Steel fabricators and plate merchants cut large parts from plate that is too heavy to shift once it lies on the table. They need a CNC gantry cutting machine, run by one operator, with an oxy-fuel torch for thick plate and a plasma torch for thin plate. Many jobs use one torch; some run both at a set distance apart.

The customer's table is 3,600 mm wide, with its slat tops 100 mm above an uneven concrete floor. Sparks, slag and metal dust fall on everything. Gas, mains and the plasma lead come from an overhead festoon, which the machine tows with a pull of up to 200 N. A torch must not drop when the power fails. A tipped-up part must not break a torch. One stop button must end motion, gas and arc.

The maker is a machine builder with sawing, cutting, bending, welding, heat treatment, machining, gear cutting and painting. Its suppliers include foundries, forges, extruders, plastic and rubber moulders, anodisers and electronics assemblers.

| Target | Value |
|---|---|
| Yearly volume | 200 |
| Cutting area | 3,200 × 4,800 mm |
| Rail gauge | 4,000 mm |
| Plate thickness to clear | 1 to 200 mm |
| Positioning speed, both level axes | at least 5.5 m/min |
| Torch lift speed | at least 20 mm/s |
| Load on each lift, with holder and hoses | 10 kg |
| Position error of a cut | at most 0.5 mm in 1 m |
| Outside size over all travel, without festoon | 4,800 wide, 7,000 long, 2,100 mm high |
| Mass, without table and plasma source | at most 1,300 kg |
| Supply, without plasma source | 220 V, 1,000 W |
| Preheat oxygen, cutting oxygen, fuel gas | 0.8, 1.0, 0.07 MPa |
| Electrical safety | IEC 60204-1 |

## Design

**The plate stays where it is**

A full plate 200 mm thick weighs 3.2 × 4.8 × 0.2 × 7,850 = 24 t, so the machine moves. I estimate 630 kg of moving mass. At 1 m/s² and 1% rolling drag it needs 630 + 62 = 690 N, and 890 N with the festoon in tow. Each carriage is about 20 kg plus its 10 kg load, so 60 kg crosses the beam. With slats at 100 mm, I give the torch tips 230 mm of travel, from 100 to 330 mm above the floor.

The gauge sets the beam's span at 4 m. With its guides, the section I choose below sags about 0.15 mm under its own weight, and 0.05 mm more with both carriages in the middle.

**Running on a dirty, uneven floor**

Profile guides would run more smoothly, but they want a machined bed 6 m long, and their balls would sit where slag falls. I use 24 kg/m rail with a machined head, in 3 m lengths, and C45 wheels of 140 mm. On average a wheel carries 630 × 9.81 / 4 = 1.5 kN on two 6007 bearings. Brass scrapers clear the rail at both ends of each truck. Each track has five levelling plates with jack screws; set screws push the rail's foot into line before grouting.

Side rollers on eccentrics guide the gantry on the left rail only. On the right they stand 2 mm off, so an error in gauge of up to 2 mm cannot jam it.

**Two motors, kept in mesh by springs**

One motor with a 30 mm shaft across the gantry would twist 0.014 rad at 22 N m. At a 20 mm pinion radius the far side would lag by 0.28 mm. So each truck gets its own 86 mm stepper with a 10:1 reducer and a 40 mm pinion. At speed it gives 22 N m / 0.020 m = 1,100 N, so the pair has 2,200 N for the 890 N needed. At 108 mm/s the motor turns at 516 rpm.

A fixed pinion needs play for every error in the rack. Mine sits on a swing plate, pressed in by a 415 N spring. The spring acts 183 mm from the pivot. Tooth separation acts at 105 mm, and the tangential force at 4.5 mm. The teeth lift at 415 × 183 / (105 × tan 20° + 4.5) = 1,780 N; I limit the peak to 1,500 N.

That peak puts 1,600 N on the teeth, 65 mm below the reducer's face, and would bend the bare 16 mm shaft at 260 MPa. A 6806 bearing just above the teeth cuts the overhang to 18 mm.

**One beam for both torches**

The beam is a 250 mm square S235 tube with 8 mm walls, 4,230 mm long. A 12 mm wall adds 120 kg and takes two thirds of the mass margin to save hundredths of a millimetre. In an aluminium beam, a 20 K rise would set up 0.8 mm of difference against 3.7 m of steel guide.

The guides are strips with a hardened 12 mm shaft, on 16 welded seats. Grooved rollers on eccentrics carry the carriages. A 57 mm stepper drives the flame carriage: 9 N m / 0.015 m = 600 N. Its 350 N spring, less 26 N of drive weight, holds mesh up to 324 / tan 20° = 890 N, against a 700 N peak.

The plasma carriage could have its own drive, with another motor cable to carry, or a tie bar, which limits the spacing. I clamp it with a knob to a 3 mm wire rope that the flame carriage pulls round two sheaves. The spacing is then free from 210 mm upward, and the idle torch can be parked.

**Lifts and knocks**

Ram, slide, nut and load come to about 14 kg, or 137 N. A 20 W gear motor on a 16 × 4 ball screw gives 0.35 N m × 2π / 0.004 m = 550 N, about 450 N after losses. A trapezoidal screw would hold itself, but height control reverses it all day and its nut wears into play. The ball screw runs back, so a power-off brake holds it: the load puts under 0.09 N m on the screw, and the brake holds 0.1 N m on the motor's side of a 6:1 gearhead.

Each torch sits in a flange held by six magnets and centred by a cone. I estimate that the magnets let go at 9 N m; the flame torch's 3 kg add 2 N m, so 11 / 0.265 = 42 N at its tip releases it. In a rigid clamp the trucks' 3,000 N would bend its 16 mm nozzle at 360 MPa, and a broken torch can feed a fire. Three switches report a release within 10 mm at the tip, and the computer stops motion, gas and arc. At 1 m/s² the gantry runs on for 6 mm; the flame torch's arresters meet its lifter only after 27 mm.

**How the pieces are made**

At 200 machines a year, cast trucks would need patterns and still the same machining. I laser-cut, fold and weld them. Faces that set alignment are milled after welding: axle notches, pedestal pads and beam feet. The beam is stress relieved first, then all guide seats are cut in one setting. Many lifter parts are milled or turned 6061. Racks and pinions are cut from C45. Rails, guides, bearings, screws, motors, torches and valves are bought.

**Lines, assembly and service**

Three hoses, the plasma lead and the mains cord come down a 60 mm square mast. The 200 N tow, some 0.9 m above its foot, bends it at only 15 MPa. A drag chain feeds the flame carriage; a festoon on the beam carries the plasma lead. Motor cables run inside the beam.

The tracks are set first, then the trucks, then the beam, lowered onto dowels and bolted through access holes. Guides, cabinet, console, carriages and lines follow. Side covers give access to the trucks' release bolts, which draw the pinions out of mesh. Pedestal hatches reach the motors.

**Check against the brief**

- Volume: no dedicated casting or moulding tools; output to be tested. The seats need a long planer-type mill.
- Cutting area: met; each torch sweeps 3,200 × 4,800 mm, but the fields lie 210 mm apart and share 2,990 mm. A plate for one torch is laid in that torch's field. On a full-width plate in the flame torch's field, the plasma torch misses the left 3,200 − 2,990 = 210 mm. When both run it has no work there, as it stands at least 210 mm to the right of the flame torch. Only a plate cut by one torch after the other is held to 2,990 mm, and the brief asks for no such job. The flame torch reaches its right end only with the carriages closed up, and touches a parked plasma carriage just before it.
- Gauge: met, 4,000 mm. The trucks leave 3,780 mm, 90 mm beside each table edge. A truck can trap a leg there with the peak of both motors, 2 × 1,500 = 3,000 N. Protection from this is missed: before release both ends of each truck need trip bars in the stop circuit, which ends gas and arc as well. The trucks' stopping distance has to be worked out and tried at full speed; the bars must yield by more than that and still pass the end stops. The model doesn't yet have them.
- Plate thickness: room met, 330 − 100 − 200 = 30 mm above the thickest plate; cut quality to be tested.
- Speeds: met by rating, 6.5 m/min level against 5.5 and 25 mm/s lifting against 20.
- Lift load: met, 137 N against 450 N.
- Position error: to be tested. The rope's stretch affects the plasma torch, and has to be worked out at the widest spacing. Without encoders, lost steps go unnoticed until homing; if trials show any, the steppers need encoders.
- Size: met, about 4,340 × 6,300 × 1,840 mm, with the console ahead of the track at the front end.
- Mass: met, estimated 1,120 kg.
- Supply: 220 V met; power to be tested. 48 V × 12.5 A + 24 V × 9.2 A = 821 W, or about 930 W from the mains at 88% efficiency. Below 82% it would miss the limit.
- Gases: met by the oxygen regulators and the solenoid valves, to 1.6 MPa, and the fuel regulator, to 0.15 MPa; the ratings of the hoses, arresters, torch, igniter and its needle valve have to be confirmed.
- Tow pull: met by calculation; the left motor alone has 1,100 N for the whole 890 N, and the mast sees 15 MPa against 235 MPa.
- Uneven floor: not shown. As drawn, the jack screws lift a track by only 5 mm; the floor has to be measured, and longer screws fitted if it is further out.
- Sparks, slag and dust: to be tested. The racks and the beam's guides lie open; if they clog, they need covers, which aren't in the model yet.
- Power failure: met by the brakes, 0.1 × 6 = 0.6 N m at the screw against 0.09 N m.
- Knocks: release of both torches to be tested. The flame torch's hold is to be tested too, as a sideways pull of 11 / 0.35 = 31 N from its hoses would release it, and the heat of a thick cut weakens magnets. That pull has to be measured; if it comes near 31 N, the hoses need a clamp on the plate below the ram, as the ram itself draws in to within 3 mm of its end.
- Stop button: a two-channel relay cuts the motor supply, lifts, gas valves and plasma start; to be tested.
- IEC 60204-1: lockable isolator and earth wires are fitted; to be tested.

design.py (build123d, millimetres) builds the pieces and their assembly, and ends with product, the parts list, where each made piece names the folder of its shop programs. Its other words: bodies: what moves as one, the first standing still; joins: how the copies of a body hold; joints: a tree, each at 0 in the pose drawn; stops: copies that meet at the end of a range; loops: pins that close a linkage; couples: gears, screws, belts and cables; cables: drawn only; order: each copy with the way it comes from, and how far; show: about six seconds of the product at work; stands: false if it is held, hung or bolted down; mounted: what a wall, door or bench holds; yearly: how many are made in a year; spec: the ratings, loads, sizes and flows of such a product; drives: what moves each axis; tools: tool points with their payload. Part 1 of 5:

FILE: design.py
"""Gantry plate cutter with one flame torch and one plasma torch: 4 m gauge, 3200 x 4800 cutting area."""

import math
from functools import cache
from itertools import accumulate

from build123d import *


X, Y, Z, O = Vector(1, 0, 0), Vector(0, 1, 0), Vector(0, 0, 1), Vector(0, 0, 0)
CUT = Mode.SUBTRACT
PITCH = {3: 0.5, 4: 0.7, 5: 0.8, 6: 1, 8: 1.25, 10: 1.5, 12: 1.75, 16: 2}
CLEAR = {3: 3.4, 4: 4.5, 5: 5.5, 6: 6.6, 8: 9, 10: 11, 12: 13.5, 16: 17.5}
CORE = {3: 2.5, 4: 3.3, 5: 4.2, 6: 5, 8: 6.8, 10: 8.5, 12: 10.2, 16: 14}


def grid(xs, ys, zs):
    """Every point with these coordinates; a single number stands for itself."""
    xs, ys, zs = ([v] if isinstance(v, (int, float)) else v for v in (xs, ys, zs))
    return [Vector(x, y, z) for x in xs for y in ys for z in zs]


def both(v, middle=0):
    return (middle - v, middle + v)


def row(count, step, middle=0):
    return [middle + (k - (count - 1) / 2) * step for k in range(count)]


# ---- Working range, between the limit switches. The buffers stand an overrun further on.
CUT_X, CUT_Y, CUT_Z, OVERRUN, LIFT_OVERRUN = 3200, 4800, 230, 10, 5

# ---- Track. Sizes from the middle of a rail's top, x pointing away from the table.
GAUGE, TRACK_L, TRACK_Y, RAIL_TOP = 4000, 6000, -1850, 170
RAIL_H, RAIL_HEAD, RAIL_FOOT, RAIL_WEB, RAIL_TOE = 105, 50, 92, 11, 8  # 24 kg/m rail, machined
BED_W, BED_H, BED_WALL = 100, 50, 4
LEVEL_W, LEVEL_L, LEVEL_T = 220, 130, 15
LEVEL_AT = (-2400, -1150, 0, 1150, 2400)
PACKER_AT = (-2940, -1775, -500, 500, 1775, 2940)
CLAMP_X, CLAMP_NOSE, CLAMP_W, CLAMP_L, CLAMP_H, CLAMP_HEEL = 57, 17, 40, 50, 20, 8
ANCHORS, JACKS = grid(both(70), -45, 0), grid(both(96), 0, 0)  # beside the rail, where a socket reaches them
PUSH_AT, PUSH_T, PUSH_L, PUSH_H, PUSH_SCREW_Z = Vector(52, 45, 0), 16, 30, 16, 6
FISHPLATE, FISHPLATE_T, FISH_DOWEL_Y = (300, 36), 10, 50
STOP_T, BUFFER_D, BUFFER_H, BUFFER_TALL, TRAVEL_BUFFER_D, TRAVEL_BUFFER_H = 15, 20, 10, 20, 40, 30
CAP_T = 20
STOP_Y = TRACK_L / 2 + CAP_T
STOP_BUFFER, HOME_X = Vector(-64, 0, 2), -62
FLAG_L, FLAG_TOP, FLAG_REACH, FLAG_T = 40, -34, 75, 3
FLAG_Y, SENSING_GAP = (CUT_Y + FLAG_L) / 2, 2

# ---- Racks and drives. A drive's origin is its reducer's flange, z pointing to the motor.
PINION_TEETH, REDUCTION, BACKLASH = 20, 10, 0.1
LONG = dict(module=2, rack_teeth=160, racks=5, rack_w=25, rack_h=30,
            frame=86, holes=69.6, pilot=73, bolt=6, reducer=88, motor=114, motor_shaft=14,  # 86 mm stepper flange
            shaft=16, shaft_l=74, key=5, key_top=10, hub=29.8, hub_from=-16, teeth_from=-53, teeth_to=-78, set_screw=6,
            spring=26, wire=3.5, coils=9, free=90, fitted=62, float=5)  # 415 N: the pinion stays in mesh up to 1780 N
CROSS = dict(module=1.5, rack_teeth=196, racks=4, rack_w=17, rack_h=17,
             frame=57, holes=47.14, pilot=38.1, bolt=4, reducer=55, motor=76, motor_shaft=8,  # 57 mm stepper flange
             shaft=12, shaft_l=48, key=4, key_top=7.5, hub=25, hub_from=-14, teeth_from=-32, teeth_to=-47, set_screw=5,
             spring=16, wire=2.8, coils=7, free=44, fitted=35, float=2)  # 350 N: the pinion stays in mesh up to 890 N
for _drive in (LONG, CROSS):
    _drive["radius"] = _drive["module"] * PINION_TEETH / 2
    _drive["rack_l"] = _drive["rack_teeth"] * math.pi * _drive["module"]
    _drive["rack_holes"] = row(4, _drive["rack_l"] / 4)
    _drive["rack_at"] = row(_drive["racks"], _drive["rack_l"])
    _drive["rack_screws"] = row(4 * _drive["racks"], _drive["rack_l"] / 4)
    _drive["set_at"] = (_drive["hub_from"] + _drive["teeth_from"]) / 2
    _drive["corners"] = grid(both(_drive["holes"] / 2), both(_drive["holes"] / 2), 0)
RACK_Z = -47.5
FLAG_SCREW = Vector(-RAIL_WEB / 2, FLAG_Y, -56)
FISH_SCREWS = both(LONG["rack_l"] / 8)
RACK_X = RAIL_WEB / 2 + LONG["rack_h"] - LONG["module"]
PINION_X = RACK_X + LONG["radius"]
SWING_T, MOTOR_FLANGE, REDUCER_FLANGE = 12, 8, 10
SWING_STOCK = 3  # the swing plates are faced to their thickness, so that they rock freely under the pivot bushes' heads
PIVOT_D, PIVOT_HEAD, PIVOT_HEAD_H, PIVOT_PLAY = 20, 30, 4, 0.1
HOUSING_D, HOUSING_SPIGOT, PILOT_RECESS = 50, 48, 3.5
OUTBOARD_D, OUTBOARD_BORE, OUTBOARD_W, OUTBOARD_Z = 42, 30, 7, -51  # 6806 bearing, just above a long pinion's teeth
OUTBOARD_SEAT = OUTBOARD_D + 0.04
JOURNAL, COLLAR = (OUTBOARD_BORE + 0.01, OUTBOARD_Z + OUTBOARD_W + 1), (34, OUTBOARD_Z)  # diameter and upper end; the journal is k5
ROLLER_D, ROLLER_W, ROLLER_BORE, ROLLER_REACH = 35, 16, 12, 21.75  # LR5201 and LFR5201-12 track rollers
ROLLER_GAP, BUSH_HEX, BUSH_HEX_H, ECCENTRIC = 4, 17, 8, 0.75
BUSH_L = ROLLER_GAP + ROLLER_W + BUSH_HEX_H

# ---- Trucks, in the track's coordinates, y from the truck's middle.
TRUCK_IN, TRUCK_OUT, TRUCK_LOW, TRUCK_TOP, TRUCK_END, TRUCK_T, TRUCK_R = -110, 140, -20, 230, 576, 8, 10
TRUCK_MID, TRUCK_INSIDE = (TRUCK_IN + TRUCK_OUT) / 2, TRUCK_OUT - TRUCK_IN - 2 * TRUCK_T - 0.1
TRUCK_SEAM = -45  # the housing is welded from two angles, as one U is too deep for the brake
END_FRAME_T, END_COVER_T, SCRAPER_T, SCRAPER_W, SCRAPER_H, END_RIM = 10, 4, 4, 86, 32, 5
END_SCREWS = grid(both(105, TRUCK_MID), 0, (-2, 210))
SCRAPER_SCREWS = grid(both(30), 0, 20)
WHEEL_D, WHEEL_W, WHEEL_Y = 140, 56, 430
AXLE_D, BEARING_D, BEARING_W, SPACER_W, AXLE_FLATS = 35, 62, 14, 5, 24  # 6007 bearings
WHEEL_SEAT, AXLE_SEAT = BEARING_D - 0.025, AXLE_D - 0.02  # N7, and g6 for the rings that stand still
CHEEK_T, CHEEK_PLAY, CHEEK_NOTCH = 20, 0.8, AXLE_D + 0.6
CHEEK_X = WHEEL_W / 2 + SPACER_W + CHEEK_T / 2
AXLE_L = 2 * CHEEK_X + CHEEK_T
DECK_T, UNDERSIDE = 15, 6
DECK_Z = UNDERSIDE + SWING_T
ROLLER_Y, ROLLER_X = 535, RAIL_HEAD / 2 + ROLLER_D / 2
GAUGE_FLOAT = 2  # the left rail guides the gantry; the right truck's rollers stand this far off theirs
PIVOT_X, PIVOT_Y, SPRING_Y = 38, 105, 78  # the pivot lies near the rack's pitch line, so that the teeth lift alike both ways
CUP_T, CUP_HOLE, CUP_BORE, CUP_SPIGOT, TONGUE_W, TONGUE_L = 3, 19, 16, 4, 14, 6
SWING_EDGE = TRUCK_OUT - TRUCK_T - CUP_T - LONG["fitted"]
COVER_T, COVER_R, COVER_LIP = 1.5, 1.5, 16
DRIVE_COVER, DRIVE_COVER_Z = (430, 180, 20), 87
DRIVE_COVER_SCREWS = grid(both(140), both(DRIVE_COVER[1] / 2 + 10), 0)
PED_IN, PED_OUT, PED_FOOT, PED_HEAD, PED_TOP, PED_SIDE_T, PED_T, PED_R = -92, 118, 250, 130, 423, 8, 6, 8
PED_COVER, PED_COVER_Z = (220, 130, 16), 322
PED_COVER_SCREWS = grid(both(70), both(PED_COVER[1] / 2 + 10), 0)
PAD_T, FOOT_T, FOOT_IN, FOOT_HALF, FACING = 19, 14, -125, 140, 1  # pad and foot are faced after welding
BEAM_BOLTS = grid((-55, 12, 79), both(78), 0)
DOWELS, HOLDING_HOLES = grid(-24, both(112), 0), grid((-22, 46), both(78), 0)  # the small holes hold pad and foot on the mill
CABLE_X, HOLE_D = 12, 26
POST_AT, POST_D, POST_TOP = Vector(-35, 530, 0), 76, 480

# ---- Beam. Sizes from its middle.
BEAM, BEAM_WALL, BEAM_R, BEAM_END = 250, 8, 16, 2115
HALF = BEAM / 2
BEAM_Z = RAIL_TOP + PED_TOP + PAD_T + FOOT_T + HALF
LID_T, LID_FRAME_T = 3, 8
LID_SCREWS = grid(0, both(103), both(103))
GUIDE_L, GUIDE_T, GUIDE_IN, SHAFT_Z, SHAFT_Y, SHAFT_D, GUIDE_SCREW_Z = 3700, 20, 87, 115, -137, 12, 97
GUIDE_SCREWS = CROSS["rack_screws"]  # the rack's pitch, so that all seats are alike
SEAT_T, SEAT_STEP, SEAT_BAR, SEAT_OUT, UPPER_SEAT_W, LOWER_SEAT_W = 8, 11, 12, 109, 40, 30  # flat bars, milled on the beam
SEAT_L, SEATS_AT, SEAT_SCREWS = 450, row(8, CROSS["rack_l"] / 2), both(CROSS["rack_l"] / 8)
CROSS_PITCH_Z = GUIDE_IN - CROSS["rack_h"] + CROSS["module"]
CROSS_SCREW_Z = GUIDE_IN - 6.5
FLAME_X, PLASMA_X, CROSS_LEFT = -535, 540, -1645
CROSS_ENDS = (CROSS_LEFT - OVERRUN, CROSS_LEFT + CUT_X + OVERRUN)
CROSS_FLAG_Z, CROSS_FLAG_L, CROSS_FLAG_T, CROSS_FLAG_SCREWS = -66, 50, 8, both(12)
MAST, MAST_AT, MAST_KNEE, MAST_TIP, MAST_CRANK, MAST_FOOT_T = 60, Vector(-1990, 80, HALF), 730, 220, 10, 10
MAST_SCREWS = grid(both(55), (-26, 20), 0)
MAST_WALL, MAST_HOLE, MAST_HOLE_Z, MAST_GRIP_H, TOW_LUG_T = 3, 40, 70, 30, 6
MAST_LINES = [(11, Vector(2, -3, 0)), (11, Vector(-8, -11, 0)), (11, Vector(-18, -4, 0)), (14, Vector(-12, 9, 0)), (9, Vector(12, 10, 0))]  # three hoses, plasma lead, mains cord
SHEAVES, SHEAVE_PITCH, SHEAVE_D, SHEAVE_W, ROPE_D, ROPE_Z = grid(both(1895), -80, HALF), 64, 70, 10, 3, HALF + 13
POSTS, POST_Y, POST_FOOT, POST_FOOT_Z, FESTOON_POST_D = (-1225, 317, 1630), 163, 80, 100, 38
POST_FOOT_W, POST_FOOT_T, POST_SCREWS = 100, 10, grid(both(30), 0, -48)
FESTOON, FESTOON_L, FESTOON_X, FESTOON_Y, FESTOON_Z, FESTOON_WALL = 40, 3370, 194, 85, 694, 2.5
SLEEVE_D, SLEEVE_WALL, SLEEVE_L = 10, 1.5, FESTOON - 2 * FESTOON_WALL
TROLLEYS, RING_DROP = (-1060, -360, 336), 122
CHAIN_AT, CHAIN_W, CHAIN_H, CHAIN_PITCH, CHAIN_CHEEK, CHAIN_PIN = Vector(-94, -3, HALF + 19), 70, 36, 45, 2.4, 16
CHAIN_LINKS, CHAIN_LOWER, CHAIN_BEND = 47, 27, 8  # links in all, links on the beam, and hinges in the half turn
CHAIN_RISE = CHAIN_PITCH / math.tan(math.pi / CHAIN_BEND / 2)
CHAIN_SCREWS = grid(32, both(17), 0)
TRAY_X, TRAY_L, TRAY_Z, TRAY_W = -640, 1240, -95, 56
TRAY_SCREWS = grid(row(3, 560), 0, 45)
REGULATORS, REGULATOR_Z, SOCKET_AT = (-1500, -1420, -1340), 45, Vector(-600, HALF, 20)
INTERFACE_AT, UNIT_SCREWS = SOCKET_AT + X * 150, grid(both(28), 0, 0)
UNION_L, REGULATOR_IN, REGULATOR_OUT = 35, Vector(0, 54, 14), Vector(0, -54, 28)
CONSOLE_HOLE, CHAIN_HOLE = Vector(-2060, -HALF, -30), Vector(0, 16, HALF)

# ---- Carriages. Sizes from a line that lies the guide seats' thickness in front of the beam's middle.
PLATE_W, PLATE_H, PLATE_T = 210, 312, 15
PLATE_BACK = SHAFT_Y - ROLLER_W / 2 - ROLLER_GAP
PLATE_FRONT = PLATE_BACK - PLATE_T
CARRIAGE_ROLLERS = grid(both(70), PLATE_BACK, both(SHAFT_Z + ROLLER_REACH))
CLOSED_UP = PLATE_W
SPARE_X, SPARE_Z = 78, row(3, 50, -37)  # tapped holes for torch accessories
CROSS_PINION = Vector(-145, PLATE_FRONT - SWING_T, CROSS_PITCH_Z - CROSS["radius"])
CROSS_PIVOT, CROSS_SWING_LOW = Vector(62, CROSS["radius"], 0), 45  # on the rack's pitch line
LUG_H, LUG_W, LUG_SLOT, LUG_SLOT_AT = 15, 20, (15, 7), Vector(CROSS_PINION.X + 2.5, -SWING_T / 2, 0)
LUG_Z = CROSS_PINION.Z - CROSS_SWING_LOW - CROSS["fitted"] - LUG_H / 2
LUG_SCREWS = grid((-96, -67), 0, LUG_Z)
LINK_W, LINK_L, LINK_H, LINK_Z = 50, 95, 38, 151  # the rope blocks pass well clear of the beam's unmachined top
ROPE_AT, TENSIONER_L, TENSIONER_OUT = Vector(0, SHEAVES[0].Y - SHEAVE_PITCH / 2 + SEAT_T, ROPE_Z), 20, 8
LINK_SCREWS = grid(both(14), PLATE_FRONT, 140)
CROSS_STOP_Y, CROSS_STOP_L, CROSS_STOP_H, CROSS_BUFFER_Z = -80, 45, 25, 15
CROSS_STOP_AT = (CROSS_ENDS[0] - LINK_W / 2 - BUFFER_H, CROSS_ENDS[1] + CLOSED_UP + LINK_W / 2 + BUFFER_H)
CROSS_STOP_SCREWS = grid((22, 37), 0, 0)
# The flame carriage's switch guards the left end, the follower's the right end, whatever the spacing. Their places are those of the sensing faces.
CROSS_SWITCHES, CROSS_SWITCH_SCREWS = grid((140, 88), PLATE_BACK, CROSS_FLAG_Z), grid((-60, -44), 0, 0)
CROSS_SWITCH_T, CROSS_SWITCH_NOSE = SEAT_T - HALF - CROSS_FLAG_T - SENSING_GAP - PLATE_BACK, 12
RELIEF_W, RELIEF_DEPTH, RELIEF_L = 24, 2, CROSS_SWITCHES[0].X + CROSS_SWITCH_NOSE - PLATE_W / 2  # closed up, the flame carriage's switch reaches this far behind the follower plate
RELIEF_AT, RELIEF = Vector((RELIEF_L - PLATE_W) / 2, PLATE_BACK, CROSS_FLAG_Z), (RELIEF_L + RELIEF_W, RELIEF_W)
PLATE_HOLE = Vector(88, PLATE_FRONT, -25)  # the switch's lead comes down in front of the plate, clear of the edges that meet
CROSS_FLAGS = (CROSS_LEFT + CROSS_SWITCHES[0].X - CROSS_FLAG_L / 2, CROSS_LEFT + CUT_X + CLOSED_UP + CROSS_SWITCHES[1].X + CROSS_FLAG_L / 2)
SHELF_Z, SHELF_T = 319, 5
HOOD, HOOD_AT = (230, 110, 140), Vector(-125, -4, SHELF_Z)
HOOD_SCREWS = grid(both(70), both(HOOD[1] / 2 + 10), 0)
CHAIN_END = CHAIN_AT + Vector((CHAIN_LINKS + 1 - CHAIN_BEND - 2 * CHAIN_LOWER) * CHAIN_PITCH - FLAME_X, SEAT_T, CHAIN_RISE)
CHAIN_FEET = Vector(CHAIN_AT.X, CHAIN_AT.Y, HALF), Vector(CHAIN_END.X, CHAIN_END.Y, SHELF_Z)
VALVE_AT, SHELF_HOLE, IGNITION_AT = Vector(-52, -19, SHELF_Z), Vector(-100, 34, SHELF_Z), Vector(0, -100, SHELF_Z - SHELF_T)
VALVE, VALVE_SCREWS, IGNITION_SCREWS = (50, 70, 96), grid(0, both(20), 0), grid(both(20), 0, 0)
VALVE_INLETS = [Vector(-VALVE[0] / 2 - UNION_L, y, CHAIN_END.Z - SHELF_Z + z) for y, z in zip(row(3, 12, 13), (-10, 10, -10))]
VALVE_OUTLETS = grid(-VALVE[0] / 2 - UNION_L, -25, row(4, 22, 52))

# ---- Lifters. Sizes from the ram's axis at the body's lower end.
LIFTER_AT = Vector(0, -250, -148)
BODY_W, BODY_FRONT, BODY_H, BODY_T = 116, -64, 485, 4
BACK_Y, BACK_T = PLATE_FRONT - LIFTER_AT.Y, 12
BACK_FACE, BACK_W = BACK_Y - BACK_T, BODY_W - 2 * BODY_T - 0.4
LIFTER_SCREWS = grid(both(38), BACK_FACE, (100, 257))
BODY_SCREW_Z = (50, 240, 440)
LIFT_UP = 145
LIFT_DOWN = CUT_Z + 2 * LIFT_OVERRUN - LIFT_UP
WIPER_T, WIPER_BORE, LIFT_FOOT_T, GROMMET_HOLE = 3, 49.5, 12, 11
LIFT_FOOT_SCREWS = grid(both(36), BACK_Y, WIPER_T + LIFT_FOOT_T / 2)
SLIDE_Z = WIPER_T + LIFT_FOOT_T + BUFFER_TALL + LIFT_DOWN
SLIDE_W, SLIDE_H, SLIDE_D, SLIDE_T, SLIDE_BACK, BLOCK_Z = 60, 100, 78, 10, 44, 47
BLOCK_SCREWS = grid(both(16), SLIDE_BACK, both(25, BLOCK_Z))  # 20 mm profile guide, long block
LIFT_RAIL_Z, LIFT_RAIL_L, BLOCK_L, BLOCK_STEEL = 200, 340, 92, 65  # the block's steel body lies between two plastic end caps
LIFT_RAIL_SCREWS = grid(0, BACK_FACE, row(6, 60, LIFT_RAIL_Z))
NUT_SCREWS = [Vector(19, 0, 0).rotate(Axis.Z, a) for a in (45, 135, 225, 315)]  # 1604 ball nut
RAM_D, RAM_BORE, FLAME_RAM, PLASMA_RAM = 50, 30, 368, 499
RAM_SOCKET, NUT_D, SPIGOT_L = 49, 28, SLIDE_H - SLIDE_T + 1
RAM_TOP = SLIDE_Z + SLIDE_H - SLIDE_T
THRUST_Z, THRUST_H, THRUST_W, THRUST_NOSE = SLIDE_Z + LIFT_UP + SLIDE_H + BUFFER_TALL, 28, 56, 26
THRUST_D, THRUST_SEAT_H, THRUST_BORE = 28, 8, 24  # 6001 bearings
THRUST_SEAT = THRUST_D - 0.02  # N7
THRUST_SCREWS = grid(both(17), BACK_Y, THRUST_Z + THRUST_H / 2)
LIFT_BUFFER_Y = 38
LIFT_SWITCHES = grid(33, BACK_FACE, both((CUT_Z + BLOCK_STEEL) / 2, SLIDE_Z + BLOCK_Z + (LIFT_UP - LIFT_DOWN) / 2))  # they sense the guide block's steel body from the side
HEAD_FRONT, HEAD_BACK, HEAD_H, HEAD_BASE_T, HEAD_END_T, HEAD_T = -74, 131, 152, 12, 8, 1.5
HEAD_W = BODY_W - 2 * HEAD_T - 0.4
HEAD_FLOOR = BODY_H + HEAD_BASE_T
HEAD_END_H = HEAD_H - HEAD_BASE_T - HEAD_T - 0.2
HEAD_BASE_SCREWS = grid(both(36), BACK_Y - BACK_T / 2, 0)
HEAD_MIDDLE = (HEAD_FRONT + 1 + HEAD_BACK) / 2
HEAD_END_X, HEAD_COVER_Y = both(40), both(72, HEAD_MIDDLE)
LIFT_MOTOR_SCREWS = [Vector(17.5, 0, 0).rotate(Axis.Z, a) for a in (45, 135, 225, 315)]
LIFT_LEAD, LIFT_WIRE_HOLE, SENSOR_HOLE = 4, Vector(38, 45, 0), Vector(45, 30, 0)
LEAD_D, CLIP_AT, CLIP_LOOP = 14, Vector(36, 0, 95), Vector(0, 18, 9.5)  # the clip, not the torch, tows the festoon
SHELF_SCREWS = grid(both(30), BACK_Y, 438)
KEY_PLATE, KEY_PLATE_T, KEY_PLATE_Z = (94, 122), 2, 68
KEY_PLATE_SCREWS = grid(both(42), both(56), 0)
HEAD_KEYS = [(0, 30), (0, 9), (0, -11), (-17, -23), (17, -23), (0, -35)]
LIFTER_BOARD, LIFTER_BOARD_HOLES = (72, 98), grid(both(31), both(44), 0)
LIFTER_PLUGS = dict(control=(0, -44), motor=(0, 43), upper=(-28, 22), lower=(-28, 8), sensor=(-28, -6), limit=(-28, -20))
BOARD_T, STANDOFF_H, STANDOFF_D = 1.6, 12, 4.2

# ---- Torches, from the ram's lower end.
TORCH_Y, TORCH_D, TORCH_TIP = -130, 35, 190
HOLDER_R = 27
BRACKET_Z, BRACKET_T, IGNITER_X, IGNITER_D, RING_WIRE, RING_R = 93, 12, 82, 16, 3, 40
PROBE_TURN, PROBE_H = -22, 45  # the ring's gap faces the igniter
PROBE_AT = Vector(42, 0, 0).rotate(Axis.Z, PROBE_TURN)
TORCH_INLETS = [Vector(-23, 0, 545), Vector(0, 20, 565), Vector(23, 0, 545)]
BREAKAWAY_D, BREAKAWAY_T, BREAKAWAY_SEAT, FLANGE_RIM, FLANGE_H = 120, 12, 56, 22, 54
CRASH_SWITCHES, CRASH_L = [Vector(0, 44, 0).rotate(Axis.Z, a) + Y * TORCH_Y for a in (0, 120, 240)], 22
MAGNET_D, MAGNET_H, MAGNET_SEAT = 12, 5, 12.1
MAGNETS = [Vector(46, 0, 0).rotate(Axis.Z, a) for a in range(0, 360, 60)]  # they let go at about 9 N m

# ---- Console, from the middle of its floor, level with the post.
CONSOLE_W, CONSOLE_T, CONSOLE_SWING, CONSOLE_FLOOR_T, FRAME_T = 380, 2, 20, 6, 5
CONSOLE_LINE = [(60, 500), (-40, 500), (-110, 150), (-270, 75), (-270, 0)]
CONSOLE_BACK, CONSOLE_H = CONSOLE_LINE[0]
CONSOLE_SCREWS = grid(both(CONSOLE_W / 2 - 15), (19, CONSOLE_H / 2, CONSOLE_H - 15), 0)
SOCKET_D, SOCKET_BORE, SOCKET_H, SOCKET_ON = 95, 77, 80, Vector(-20, 12, 0)  # the console's back stays 100 clear of the cross motor
PANEL, SHELF_PANEL, PANEL_T = (360, 330), (350, 140), 3
PANEL_SCREWS, SHELF_PANEL_SCREWS = grid(both(173), row(3, 157), 0), grid(both(167), both(62), 0)
CLINCH_HOLE = 5.4
SCREEN, SCREEN_AT = (211, 158), Vector(-30, 55, 0)
SCREEN_SCREWS = [SCREEN_AT + p for p in grid(both(114), both(83), 0)]
KEY_ROWS, KEY_W, KEY_WIDE, KEY_H = (-80, -101, -122), 14, 26, 13
SMALL_KEYS = [(x, y) for y in KEY_ROWS for x in row(5, 21, -73)] + [(39, KEY_ROWS[0]), (19, KEY_ROWS[1]), (59, KEY_ROWS[1]), (39, KEY_ROWS[2])]
RED_KEYS, GREEN_KEYS = [(-144, KEY_ROWS[0]), (-3, KEY_ROWS[2])], [(-144, KEY_ROWS[1]), (-3, KEY_ROWS[0])]
WIDE_KEYS = [(-144, KEY_ROWS[2]), (83, KEY_ROWS[0]), (83, KEY_ROWS[2])]
KEY_BOARD, KEY_BOARD_AT = (268, 84), Vector(-30, -101, 0)
KEY_BOARD_HOLES, KEY_PLUG = grid(row(4, 84), both(36), 0), (0, 33)
BUTTON_HOLE = 22.5  # 22 mm panel devices
MAIN_SWITCH_AT, USB_AT, BUTTONS_AT, STOP_BUTTON_AT = Vector(141, -12, 0), Vector(0, 400, 0), grid((-70, 8), 12, 0), Vector(90, 18, 0)
COMPUTER, COMPUTER_AT = (220, 130, 50), Vector(0, -30, CONSOLE_FLOOR_T)
CONSOLE_GLANDS = grid(row(3, 32), 70, 0)

# ---- Cabinet, from the middle of its back, z pointing to the door.
CABINET, CABINET_AT, CABINET_DOOR_T = (560, 460, 198), Vector(-1850, HALF, 119), 2
CABINET_BOLTS = grid(both(200), both(70, -CABINET_AT.Z), 0)
CABINET_HOLES = grid((-20, 30), -CABINET_AT.Z, 0)
CHASSIS, CHASSIS_T, CHASSIS_Z = (480, 380), 4, 15
CHASSIS_SCREWS = grid(both(228), both(178), 0)
DOOR_SCREWS = [p for p in grid(row(3, 267), row(3, 217), 0) if p.length]
DRIVER, DRIVERS_AT = (52, 140, 97), grid(row(3, 65, -125), 95, 0)
SUPPLY_48, SUPPLY_48_AT, SUPPLY_24, SUPPLY_24_AT = (120, 200, 41), Vector(45, 70, 0), (30, 215, 115), Vector(135, 62, 0)
FILTER, FILTER_AT = (70, 40, 35), Vector(192, -30, 0)
DIN_L, DIN_AT = 180, Vector(140, -130, 0)
DIN_UNITS = {"Breaker": (58, 36, 80, 72), "Contactor": (16, 45, 76, 85), "Safety relay": (-19, 22.5, 99, 114), "Terminal block": (-52, 40, 48, 46)}  # place along the rail, and size
RELAY_BOARD, RELAY_BOARD_AT, RELAY_BOARD_HOLES = (170, 130), Vector(-135, -103, 0), grid(both(80), both(60), 0) + grid(0, both(44), 0)
RELAY_PLUGS = dict(left=(-60, 57), right=(-43, 57), cross=(-26, 57), left_home=(-8, 57), right_home=(7, 57), safety=(-30, -38),
                   computer=(74, 0), supply=(-64, -55), console=(-48, -55), flame=(-14, -55), plasma=(42, -55))
AIR_HOLES, AIR_HOLE, FAN_SCREWS = [Vector(-125, 95, 0), Vector(130, -130, 0)], 76, grid(both(35.75), both(35.75), 0)  # 80 mm fan, and the outlet
DOOR_FRAME_W, GASKET_T, GASKET_SQUEEZE, HINGES = 23, 2, 0.3, grid(-CABINET[0] / 2, both(140), 0)
HINGE_AXIS, HINGE_D, HINGE_HALF, HINGE_PIN = Vector(-7, 0, 0), 12, 40, (6, 25)  # lift-off hinges
INLET_AT, ISOLATOR_AT = grid(CABINET[0] / 2, (-170, -100), 100)
EARTH_SCREWS, BEAM_EARTH, DOOR_EARTH = grid(row(3, 20, 80), -68, 0), Vector(249, -CABINET_AT.Z, 0), Vector(-230, -40, 0)
DOOR_LOOP = [(-195, -68), (-195, -190), (-235, -190), (-235, -90)]  # the earth wire and the fan's leads cross to the door beside its hinges


# ---- Features that many pieces share; each works on the part that is being built.
def aim(at, way, x_dir=None):
    """A place whose z points along way."""
    way = Vector(way)
    return Location(Plane(origin=at, x_dir=x_dir or (Y if abs(way.X) > 0.9 else X), z_dir=way))


def block(x, y, z, mode=Mode.ADD):
    with Locations((sum(x) / 2, sum(y) / 2, sum(z) / 2)):
        Box(abs(x[1] - x[0]), abs(y[1] - y[0]), abs(z[1] - z[0]), mode=mode)


def rod(d, spots, way, length, mode=Mode.ADD):
    with Locations(*[aim(p, way) for p in (spots if isinstance(spots, list) else [spots])]):
        Cylinder(d / 2, length, align=(Align.CENTER, Align.CENTER, Align.MIN), mode=mode)


def hole(d, spots, way, depth):
    rod(d, spots, way, depth, CUT)


def turned(line):
    """The solid of revolution about z through points (radius, z)."""
    return Solid.revolve(Face(Wire.make_polygon([(r, 0, z) for r, z in line])), 360, Axis.Z)


def blind_tap(d, spots, way, depth):
    """A thread of that depth, drilled three pitches deeper."""
    core, floor = CORE[d] / 2, depth + 3 * PITCH[d]
    tool = turned([(0, 0), (d / 2, 0), (d / 2, depth), (core, depth), (core, floor), (0, floor + 0.6 * core)])
    add([aim(p, way) * tool for p in spots], mode=CUT)


def countersunk(d, spots, way, depth):
    """Clearance for an ISO 10642 screw."""
    top, clear = 1.12 * d + 0.1, CLEAR[d] / 2
    tool = turned([(0, 0), (top, 0), (clear, top - clear), (clear, depth), (0, depth)])
    add([aim(p, way) * tool for p in spots], mode=CUT)


def moved(spots, by):
    return [Vector(p) + by for p in spots]


def outline(points, radius=0):
    """A polygon with rounded corners; a third number is that corner's own radius."""
    with BuildSketch() as sketch:
        Polygon(*[p[:2] for p in points], align=None)
        for p in points:
            if r := p[2] if len(p) > 2 else radius:
                fillet(sketch.vertices().sort_by_distance((p[0], p[1], 0))[0], r)
    return sketch.sketch if sketch.sketch.faces()[0].normal_at().Z > 0 else Sketch([-sketch.sketch.faces()[0]])


def strip(line, t, r):
    """The section of a bent sheet: the metal lies t thick on the left of the line, r is the inside radius."""
    points = [Vector(*p) for p in line]
    ways = [(b - a).normalized() for a, b in zip(points, points[1:])]
    near, far = [], []
    for p, a, b in zip(points, [ways[0], *ways], [*ways, ways[-1]]):
        q, turn = p + Z.cross(a + b) * (t / (1 + a.dot(b))), a.cross(b).Z
        radii = (0, 0) if abs(turn) < 1e-6 else (r + t, r) if turn > 0 else (r, r + t)
        near.append((p.X, p.Y, radii[0]))
        far.append((q.X, q.Y, radii[1]))
    return outline(near + far[::-1])


def prism(sketch, plane, start, end, mode=Mode.ADD):
    """The sketch laid on that plane, from start to end along the plane's normal."""
    extrude(plane.offset(start) * sketch, amount=end - start, dir=plane.z_dir, mode=mode)


def rect(w, h, r=0, x=0, y=0):
    return outline([(x - w / 2, y - h / 2), (x + w / 2, y - h / 2), (x + w / 2, y + h / 2), (x - w / 2, y + h / 2)], r)


def hexagon(flats):
    return outline([(flats / math.sqrt(3) * math.cos(k * math.pi / 3), flats / math.sqrt(3) * math.sin(k * math.pi / 3)) for k in range(6)])


def box_tube(w, h, wall, r):
    with BuildSketch() as sketch:
        RectangleRounded(w, h, r)
        RectangleRounded(w - 2 * wall, h - 2 * wall, r - wall, mode=CUT)
    return sketch.sketch


def pan(size, lip=0):
    """A sheet folded up on four sides from z = 0, with relieved corners; two sides may end in outward lips."""
    (w, h, depth), t, r = size, COVER_T, COVER_R
    bend = r + t + 0.5
    sides = [(-h / 2, depth), (-h / 2, 0), (h / 2, 0), (h / 2, depth)]
    if lip:
        sides = [(-h / 2 - lip, depth - t), (-h / 2, depth - t), *sides[1:3], (h / 2, depth - t), (h / 2 + lip, depth - t)]
    prism(strip(sides, t, r), Plane.YZ, bend - w / 2, w / 2 - bend)
    prism(strip([(-w / 2, depth), (-w / 2, 0), (w / 2, 0), (w / 2, depth)], t, r), Plane.XZ, bend - h / 2, h / 2 - bend)
    for s in (-1, 1):
        block((s * w / 2, s * (w / 2 - t)), both(h / 2 - t - 0.4), (bend + 0.5, depth))
        block(both(w / 2 - t), (s * h / 2, s * (h / 2 - t)), (bend + 0.5, depth - (bend + 0.5 if lip else 0)))


E, W, D = Plane.XY, Plane.YZ, Plane.XZ  # plan, side and front view; the front view's normal is -y


# ---- Track
def make_rail_bed():
    with BuildPart() as bed:
        prism(box_tube(BED_W, BED_H, BED_WALL, 2 * BED_WALL), D, -TRACK_L / 2, TRACK_L / 2)
    return bed.part


def make_bed_cap():
    """Closes the bed, and sets the end stop back for its buffer."""
    with BuildPart() as cap:
        block(both(BED_W / 2), both(CAP_T / 2), both(BED_H / 2))
    return cap.part


def make_levelling_plate():
    """Two jack screws set its height and two anchors hold it down; the bed is then grouted."""
    with BuildPart() as plate:
        prism(rect(LEVEL_W, LEVEL_L, 5), E, 0, LEVEL_T)
        hole(12, grid(both(CLAMP_X), 0, 0) + JACKS, Z, LEVEL_T)
        hole(15, ANCHORS, Z, LEVEL_T)
    return plate.part


def make_push_block():
    """Its set screw bears on the rail's foot, and sets line and gauge."""
    with BuildPart() as push:
        block((0, PUSH_T), both(PUSH_L / 2), (0, PUSH_H))
        hole(8, Z * PUSH_SCREW_Z, X, PUSH_T)
    return push.part


def make_fishplate():
    """Dowelled to both rails; the rack spans their joint on the web's other side."""
    with BuildPart() as plate:
        block((-FISHPLATE_T, 0), both(FISHPLATE[0] / 2), both(FISHPLATE[1] / 2))
        hole(CLEAR[8], grid(0, FISH_SCREWS, 0), -X, FISHPLATE_T)
        hole(10, grid(0, both(FISH_DOWEL_Y), 0), -X, FISHPLATE_T)
    return plate.part


def make_packer():
    with BuildPart() as packer:
        block(both(BED_W / 2 - 10), both(30), (0, LEVEL_T))
    return packer.part


def make_rail_clamp():
    """A strap clamp: the nose lies on the rail's foot, the heel on the levelling plate."""
    with BuildPart() as clamp:
        block((-CLAMP_NOSE, CLAMP_W - CLAMP_NOSE), both(CLAMP_L / 2), (0, CLAMP_H))
        block((-CLAMP_NOSE, CLAMP_W - CLAMP_NOSE - CLAMP_HEEL), both(CLAMP_L / 2), (0, RAIL_TOE), CUT)
        hole(CLEAR[12], O, Z, CLAMP_H)
    return clamp.part


def make_rail():
    head, web, foot = RAIL_HEAD / 2, RAIL_WEB / 2, RAIL_FOOT / 2
    half = [(foot, -RAIL_H, 0), (foot, RAIL_TOE - RAIL_H, 0), (foot - 8, RAIL_TOE - RAIL_H, 0), (web, 17 - RAIL_H, 6), (web, -24, 4), (head, -19, 2), (head, 0, 2)]
    with BuildPart() as rail:
        prism(outline(half + [(-x, z, r) for x, z, r in half[::-1]]), D, 1 - TRACK_L / 2, -0.1)
        hole(CLEAR[8], grid(-web, [y for y in LONG["rack_screws"] if y > 0], RACK_Z), X, RAIL_WEB)
        hole(8, FLAG_SCREW, X, RAIL_WEB)
        hole(10, Vector(-web, FISH_DOWEL_Y, RACK_Z), X, RAIL_WEB)
    return rail.part


def rack_section(drive):
    """Teeth toward +y, the pitch line on the x axis; both ends lie in the middle of a gap."""
    m, lean = drive["module"], math.tan(math.radians(20))
    end, flank = drive["rack_l"] / 2 - 0.1, math.pi * m / 4
    points = [(-end, -1.25 * m), (-end, m - drive["rack_h"]), (end, m - drive["rack_h"]), (end, -1.25 * m)]
    for x in row(drive["rack_teeth"], -math.pi * m):
        points += [(x + flank + 1.25 * m * lean, -1.25 * m), (x + flank - m * lean, m), (x - flank + m * lean, m), (x - flank - 1.25 * m * lean, -1.25 * m)]
    return outline(points)


def make_long_rack():
    with BuildPart() as rack:
        prism(rack_section(LONG), E, -LONG["rack_w"] / 2, LONG["rack_w"] / 2)
        blind_tap(8, grid(LONG["rack_holes"], LONG["module"] - LONG["rack_h"], 0), Y, 16.5)
    return rack.part


def make_end_stop():
    low = 5 - RAIL_TOP
    with BuildPart() as stop:
        prism(outline([(-56, low), (56, low), (56, -RAIL_H), (30, 26), (-88, 26), (-88, -30), (-56, -RAIL_H)], 5), D, -STOP_T / 2, STOP_T / 2)
        hole(8, STOP_BUFFER - Y * STOP_T / 2, Y, STOP_T)
    return stop.part


def make_limit_flag():
    web = -RAIL_WEB / 2
    with BuildPart() as flag:
        prism(strip([(web, FLAG_SCREW.Z - 16), (web, FLAG_TOP), (-FLAG_REACH, FLAG_TOP)], FLAG_T, FLAG_T), D, -FLAG_L / 2, FLAG_L / 2)
        hole(CLEAR[8], Vector(web, 0, FLAG_SCREW.Z), -X, FLAG_T)
    return flag.part


# ---- Trucks
DRIVE_COVER_AT = aim((TRUCK_OUT + DRIVE_COVER[2], 0, DRIVE_COVER_Z), -X, -Y)
PED_COVER_AT = aim((PED_OUT + PED_COVER[2], 0, PED_COVER_Z), -X, -Y)
RELEASE_AT = Vector(TRUCK_OUT, SPRING_Y, UNDERSIDE + SWING_T / 2)


def on_wall(x, z, spots):
    return [Vector(x, p.X, z + p.Y) for p in spots]


def make_truck_shell():
    with BuildPart() as shell:
        prism(strip([(TRUCK_OUT, TRUCK_LOW), (TRUCK_OUT, TRUCK_TOP), (TRUCK_SEAM, TRUCK_TOP)], TRUCK_T, TRUCK_R), D, -TRUCK_END, TRUCK_END)
        prism(rect(136, 150, 15, 38), E, TRUCK_TOP - TRUCK_T, TRUCK_TOP, CUT)  # motor and reducer lift out here and through the pedestal's hatch
        prism(rect(380, 110, 15, 0, 105), W, TRUCK_OUT - TRUCK_T, TRUCK_OUT, CUT)  # service opening
        hole(5, on_wall(TRUCK_OUT, DRIVE_COVER_Z, DRIVE_COVER_SCREWS), -X, TRUCK_T)
        hole(CUP_HOLE, RELEASE_AT, -X, TRUCK_T)
    return shell.part


def make_truck_side():
    with BuildPart() as side:
        prism(strip([(TRUCK_SEAM, TRUCK_TOP), (TRUCK_IN, TRUCK_TOP), (TRUCK_IN, TRUCK_LOW)], TRUCK_T, TRUCK_R), D, -TRUCK_END, TRUCK_END)
    return side.part


def make_end_frame():
    (a, b), top = both(TRUCK_INSIDE / 2, TRUCK_MID), TRUCK_TOP - TRUCK_T
    line = [(a, TRUCK_LOW, 0), (-32, TRUCK_LOW, 2), (-32, 6, 4), (32, 6, 4), (32, TRUCK_LOW, 2), (b, TRUCK_LOW, 0), (b, top, TRUCK_R + 1), (a, top, TRUCK_R + 1)]
    with BuildPart() as frame:
        prism(outline(line), D, 0, END_FRAME_T)
        prism(rect(185, 155, 20, TRUCK_MID, 120), D, 0, END_FRAME_T, CUT)
        hole(6, END_SCREWS + SCRAPER_SCREWS, -Y, END_FRAME_T)
    return frame.part


def make_end_cover():
    a, b, top = TRUCK_IN + END_RIM, TRUCK_OUT - END_RIM, TRUCK_TOP - END_RIM
    line = [(a, TRUCK_LOW, 8), (-30, TRUCK_LOW, 2), (-30, 4, 3), (30, 4, 3), (30, TRUCK_LOW, 2), (b, TRUCK_LOW, 8), (b, top, 13), (a, top, 13)]
    with BuildPart() as cover:
        prism(outline(line), D, -END_COVER_T, 0)
        hole(CLEAR[6], END_SCREWS + SCRAPER_SCREWS, Y, END_COVER_T)
    return cover.part


def make_scraper():
    """Its slots set it just clear of the rail."""
    with BuildSketch() as slots:
        with Locations(*[(p.X, p.Z) for p in SCRAPER_SCREWS]):
            SlotCenterToCenter(3, CLEAR[6], rotation=90)
    with BuildPart() as scraper:
        prism(rect(SCRAPER_W, SCRAPER_H, 4, 0, SCRAPER_H / 2 + 0.2), D, -SCRAPER_T, 0)
        prism(slots.sketch, D, -SCRAPER_T, 0, CUT)
    return scraper.part


def cheek_outline(stock=0):
    top, seat, notch, r = TRUCK_TOP - TRUCK_T - WHEEL_D / 2, AXLE_FLATS / 2 - stock, CHEEK_NOTCH / 2, min(stock, 1)
    return outline([(-38, -8, 4), (-notch, -8, 2), (-notch, seat, r), (notch, seat, r), (notch, -8, 2), (38, -8, 4), (65, top, 0), (-65, top, 0)])


def make_wheel_cheek():
    """The axle's flat bears on the floor of the notch; a truck's four are milled in one plane after welding."""
    with BuildPart() as cheek:
        prism(cheek_outline(), W, -CHEEK_T / 2, CHEEK_T / 2)
        blind_tap(10, [Z * AXLE_FLATS / 2], Z, 19)
    return cheek.part


def make_wheel():
    r, w, seat = WHEEL_D / 2, WHEEL_W / 2, WHEEL_SEAT / 2
    half = [(BEARING_D / 2 - 4, w - BEARING_W), (seat, w - BEARING_W), (seat, w - 1), (seat + 1, w), (r - 2, w), (r, w - 2)]
    with BuildPart() as wheel:
        add(turned([(x, -z) for x, z in half] + half[::-1]))
    return wheel.part


def make_axle():
    with BuildPart() as axle:
        Cylinder(AXLE_SEAT / 2, AXLE_L)
        chamfer(axle.edges().filter_by(GeomType.CIRCLE), 1)
        with Locations(*grid(0, both(AXLE_FLATS / 2 + 5), both(CHEEK_X))):
            Box(AXLE_D + 1, 10, CHEEK_T + 2 * CHEEK_PLAY, mode=CUT)
        hole(CLEAR[10], grid(0, -AXLE_D / 2, both(CHEEK_X)), Y, AXLE_D)
    return axle.part


def axle_sleeve(length):
    with BuildPart() as sleeve:
        add(turned([(AXLE_D / 2 + 0.1, 0), (22, 0), (22, length), (AXLE_D / 2 + 0.1, length)]))
    return sleeve.part


def make_axle_spacer():
    return axle_sleeve(SPACER_W - CHEEK_PLAY)


def make_bearing_sleeve():
    """Between a wheel's inner rings."""
    return axle_sleeve(WHEEL_W - 2 * BEARING_W)


def roller_bar(reach):
    with BuildPart() as bar:
        block(both(TRUCK_INSIDE / 2, TRUCK_MID), both(25), (0, DECK_T))
        hole(8, grid(both(reach), ECCENTRIC, 0), Z, DECK_T)
    return bar.part


def make_roller_bar():
    return roller_bar(ROLLER_X)


def make_floating_roller_bar():
    return roller_bar(ROLLER_X + GAUGE_FLOAT)


def make_eccentric_bush():
    """Turned about the screw by the hexagon on its free end, it sets a roller against the rail or the guide. It stops short of the plate, and so clamps the roller."""
    r, nose, neck = ROLLER_BORE / 2 - 0.01, 0.2, BUSH_L - BUSH_HEX_H
    with BuildPart() as bush:
        prism(hexagon(BUSH_HEX), E, neck, BUSH_L)
        add(turned([(0, nose), (r - 0.4, nose), (r, nose + 0.4), (r, neck), (0, neck)]))
        hole(8.2, X * ECCENTRIC, Z, BUSH_L)
    return bush.part


def make_roller_spacer():
    with BuildPart() as spacer:
        rod(BUSH_HEX, O, Z, ROLLER_GAP)
        hole(ROLLER_BORE + 0.1, O, Z, ROLLER_GAP)
    return spacer.part


def make_drive_deck():
    with BuildPart() as deck:
        block(both(TRUCK_INSIDE / 2, TRUCK_MID), both(PIVOT_Y + 25), (0, DECK_T))
        prism(rect(108, 104, 8, PINION_X + 3), E, 0, DECK_T, CUT)
        prism(rect(2 * (TRUCK_OUT - SWING_EDGE + 4), LONG["spring"] + 5, 4, TRUCK_OUT, SPRING_Y), E, 0, DECK_T, CUT)
        hole(10, grid(PIVOT_X, both(PIVOT_Y), 0), Z, DECK_T)
        hole(12, X * HOME_X, Z, DECK_T)  # M12 x 1 for the home switch
    return deck.part


def swing_holes(drive, pivot, seat):
    """The reducer's seat and screws, and the pivot; the plate lies under z = 0."""
    hole(drive["pilot"], O, -Z, seat)
    hole(drive["bolt"], drive["corners"], -Z, SWING_T)
    hole(PIVOT_D, pivot, -Z, SWING_T)


LONG_PIVOT = Vector(PIVOT_X - PINION_X, -PIVOT_Y, 0)


def make_long_swing_plate():
    """The spring stands on the shoulders beside the tongue."""
    edge, end, (a, b) = SWING_EDGE - PINION_X, PIVOT_Y + 24, both(TONGUE_W / 2, SPRING_Y)
    tongue = [(edge, a, 0.5), (edge + TONGUE_L, a, 1), (edge + TONGUE_L, b, 1), (edge, b, 0.5)]
    with BuildPart() as plate:
        prism(outline([(-55, -55), (-42, -end), (10, -end), (55, -55), (55, 45), (edge, 52), *tongue, (edge, end), (-48, end), (-55, 55)], 8), E, -SWING_T, 0)
        prism(rect(PIVOT_D + 18, PIVOT_D + 2, PIVOT_D / 2, LONG_PIVOT.X - 3, PIVOT_Y), E, -SWING_T, 0, CUT)  # lets the pinion swing 6 out of mesh and 3 in
        swing_holes(LONG, LONG_PIVOT, PILOT_RECESS)
        hole(HOUSING_SPIGOT, O, -Z, SWING_T)
        blind_tap(6, [Vector(edge + TONGUE_L, SPRING_Y, -SWING_T / 2)], -X, 30)  # 16 engaged, and 13 more to draw the pinion out
    return plate.part


def make_pinion_housing():
    """Welded under the swing plate, and bored with the reducer's seat. The bearing finds the shaft's line in it, and is set with retaining compound; the hole lets a key reach the pinion's set screw."""
    with BuildPart() as housing:
        rod(HOUSING_SPIGOT - 0.2, -Z * PILOT_RECESS, -Z, SWING_T)
        rod(HOUSING_D, Z * OUTBOARD_Z, Z, -OUTBOARD_Z - SWING_T)
        hole(OUTBOARD_SEAT, O, -Z, -OUTBOARD_Z)
        hole(14, Z * LONG["set_at"], X, HOUSING_D)
    return housing.part


def make_spring_cup():
    """One spigot stands in the truck's wall and the other in the spring; the release bolt swings in its bore."""
    with BuildPart() as cup:
        rod(CUP_HOLE - 0.4, -Z * CUP_SPIGOT, Z, CUP_T + 2 * CUP_SPIGOT)
        rod(LONG["spring"], O, Z, CUP_T)
        hole(CUP_BORE, -Z * CUP_SPIGOT, Z, CUP_T + 2 * CUP_SPIGOT)
    return cup.part


def make_pivot_bush():
    r, grip = PIVOT_D / 2 - 0.02, SWING_T + PIVOT_PLAY
    with BuildPart() as bush:
        add(turned([(5.25, 0), (r - 0.5, 0), (r, 0.5), (r, grip), (PIVOT_HEAD / 2, grip), (PIVOT_HEAD / 2, grip + PIVOT_HEAD_H), (5.25, grip + PIVOT_HEAD_H)]))
    return bush.part


def mesh_spring(drive):
    with BuildPart() as spring:
        rod(drive["spring"], O, Z, drive["fitted"])
        hole(drive["spring"] - 2 * drive["wire"], O, Z, drive["fitted"])
    return spring.part


def make_travel_spring():
    return mesh_spring(LONG)


def make_drive_spring():
    return mesh_spring(CROSS)


def gear_section(m, teeth):
    """Involute teeth of 20 degrees; one points along +x."""
    pitch, involute = m * teeth / 2, lambda a: math.tan(a) - a
    base, root, tip = pitch * math.cos(math.radians(20)), pitch - 1.25 * m, pitch + m

    def flank(r, k, side):
        half = (math.pi * m - 2 * BACKLASH) / (4 * pitch) + involute(math.radians(20)) - involute(math.acos(min(1, base / r)))
        return Vector(r, 0, 0).rotate(Axis.Z, 360 * k / teeth + side * math.degrees(half))

    with BuildSketch() as sketch:
        with BuildLine():
            for k in range(teeth):
                for side in (-1, 1):
                    Line(flank(root, k, side), flank(base, k, side))
                    ThreePointArc(flank(base, k, side), flank(pitch + 0.15 * m, k, side), flank(tip, k, side))
                Line(flank(tip, k, -1), flank(tip, k, 1))
                Line(flank(root, k, 1), flank(root, k + 1, -1))
        make_face()
    return sketch.sketch


def pinion(drive, *steps):
    top, bottom = drive["hub_from"], drive["teeth_to"]
    with BuildPart() as gear:
        prism(gear_section(drive["module"], PINION_TEETH), E, bottom, drive["teeth_from"])
        rod(drive["hub"], Z * top, -Z, top - drive["teeth_from"])
        for d, z in steps:
            rod(d, Z * z, -Z, z - drive["teeth_from"])
        hole(drive["shaft"], Z * top, -Z, top - bottom)
        block((0, drive["key_top"] + 0.3), both(drive["key"] / 2), (bottom, top), CUT)  # DIN 6885 keyway
        hole(drive["set_screw"], Z * drive["set_at"], X, drive["hub"])
    return gear.part


def make_long_pinion():
    return pinion(LONG, JOURNAL, COLLAR)


def make_cross_pinion():
    return pinion(CROSS)


def lipped_cover(size, screws):
    with BuildPart() as cover:
        pan(size, COVER_LIP)
        hole(CLEAR[5], moved(screws, Z * size[2]), -Z, COVER_T)
    return cover.part


def make_drive_cover():
    return lipped_cover(DRIVE_COVER, DRIVE_COVER_SCREWS)


def make_pedestal_cover():
    return lipped_cover(PED_COVER, PED_COVER_SCREWS)

def pedestal_section():
    return outline([(-PED_FOOT, TRUCK_TOP, 0), (PED_FOOT, TRUCK_TOP, 0), (PED_HEAD, PED_TOP, PED_R + PED_T), (-PED_HEAD, PED_TOP, PED_R + PED_T)])


def make_pedestal_side():
    with BuildPart() as side:
        prism(pedestal_section(), W, 0, PED_SIDE_T)
    return side.part


def make_pedestal_hatch_side():
    with BuildPart() as side:
        prism(pedestal_section(), W, -PED_SIDE_T, 0)
        prism(rect(190, 105, 15, 0, PED_COVER_Z), W, -PED_SIDE_T, 0, CUT)
        hole(5, on_wall(0, PED_COVER_Z, PED_COVER_SCREWS), -X, PED_SIDE_T)
    return side.part


def make_pedestal_saddle():
    slope = math.atan2(PED_TOP - TRUCK_TOP, PED_FOOT - PED_HEAD)
    rise = PED_T * math.cos(slope)
    foot = PED_FOOT - rise / math.tan(slope)
    line = [(foot, TRUCK_TOP + rise), (PED_HEAD, PED_TOP), (-PED_HEAD, PED_TOP), (-foot, TRUCK_TOP + rise)]
    with BuildPart() as saddle:
        prism(strip(line, PED_T, PED_R), W, PED_IN + PED_SIDE_T, PED_OUT - PED_SIDE_T)
        hole(40, Vector(CABLE_X, 0, PED_TOP), -Z, PED_T)
    return saddle.part


def make_pedestal_pad():
    with BuildPart() as pad:
        prism(rect(PED_OUT - PED_IN, 2 * PED_HEAD, 4, (PED_IN + PED_OUT) / 2), E, 0, PAD_T)
        hole(16, BEAM_BOLTS, Z, PAD_T)
        hole(10, DOWELS, Z, PAD_T)
        hole(CLEAR[6], HOLDING_HOLES, Z, PAD_T)
        hole(36, X * CABLE_X, Z, PAD_T)
    return pad.part


def make_console_post():
    with BuildPart() as post:
        rod(POST_D, O, Z, POST_TOP - TRUCK_TOP)
        hole(POST_D - 8, O, Z, POST_TOP - TRUCK_TOP)
    return post.part


# ---- Beam
def at_ends(spots, z):
    """Points given from a rail's middle, at both ends of the beam."""
    return [Vector(s * (GAUGE / 2 + p.X), s * p.Y, z) for s in (-1, 1) for p in spots]


def in_cabinet(spots):
    return [Vector(CABINET_AT.X - p.X, HALF, CABINET_AT.Z + p.Y) for p in spots]


CROSS_STOPS = [Pos(x, CROSS_STOP_Y, HALF) * Rot(0, 0, turn) for x, turn in zip(CROSS_STOP_AT, (180, 0))]
GAS_UNITS = [*grid(REGULATORS, HALF, REGULATOR_Z), SOCKET_AT, INTERFACE_AT]


def make_beam():
    with BuildPart() as beam:
        prism(box_tube(BEAM, BEAM, BEAM_WALL, BEAM_R), W, -BEAM_END, BEAM_END)
        # Front: guides, rack, limit flags and the console's cable.
        hole(6, grid(GUIDE_SCREWS, -HALF, both(GUIDE_SCREW_Z)), Y, BEAM_WALL)
        hole(5, grid(CROSS["rack_screws"], -HALF, CROSS_SCREW_Z) + grid([x + s for x in CROSS_FLAGS for s in CROSS_FLAG_SCREWS], -HALF, CROSS_FLAG_Z), Y, BEAM_WALL)
        hole(HOLE_D, CONSOLE_HOLE, Y, BEAM_WALL)
        # Underside: foot bolts and motor cables
        hole(CLEAR[16], at_ends(BEAM_BOLTS, -HALF), Z, BEAM_WALL)
        hole(HOLE_D, at_ends([X * CABLE_X], -HALF), Z, BEAM_WALL)
        # Top: access to the foot bolts, mast, sheaves, stops and drag chain
        hole(HOLE_D, at_ends(BEAM_BOLTS, HALF) + [CHAIN_HOLE], -Z, BEAM_WALL)
        hole(8, moved(MAST_SCREWS, MAST_AT) + SHEAVES, -Z, BEAM_WALL)
        hole(6, [(stop * Pos(p)).position for stop in CROSS_STOPS for p in CROSS_STOP_SCREWS], -Z, BEAM_WALL)
        hole(5, moved(CHAIN_SCREWS, CHAIN_FEET[0]), -Z, BEAM_WALL)
        # Back: cabinet, festoon posts, hose tray and regulators
        hole(8, in_cabinet(CABINET_BOLTS) + [p + Vector(x, HALF, POST_FOOT_Z) for x in POSTS for p in POST_SCREWS], -Y, BEAM_WALL)
        hole(4, in_cabinet([BEAM_EARTH]), -Y, BEAM_WALL)
        hole(HOLE_D, in_cabinet(CABINET_HOLES) + [SOCKET_AT + X * 70], -Y, BEAM_WALL)
        hole(5, moved(TRAY_SCREWS, Vector(TRAY_X, HALF, TRAY_Z)) + [p + q for p in GAS_UNITS for q in UNIT_SCREWS], -Y, BEAM_WALL)
    return beam.part


def guide_seat(width):
    """The guide lies on the seat and against the step. The welded beam is stress relieved; then all seats are milled in one setting, and both feet."""
    block(both(SEAT_L / 2), (-SEAT_T, 0), (SEAT_OUT - width, SEAT_OUT))
    block(both(SEAT_L / 2), (-SEAT_STEP, 0), (SEAT_OUT - width, GUIDE_IN))
    hole(6, grid(SEAT_SCREWS, 0, GUIDE_SCREW_Z), -Y, SEAT_T)


def make_upper_guide_seat():
    with BuildPart() as seat:
        guide_seat(UPPER_SEAT_W)
        hole(5, grid(SEAT_SCREWS, 0, CROSS_SCREW_Z), -Y, SEAT_STEP)
    return seat.part


def make_lower_guide_seat():
    with BuildPart() as seat:
        guide_seat(LOWER_SEAT_W)
    return seat.part
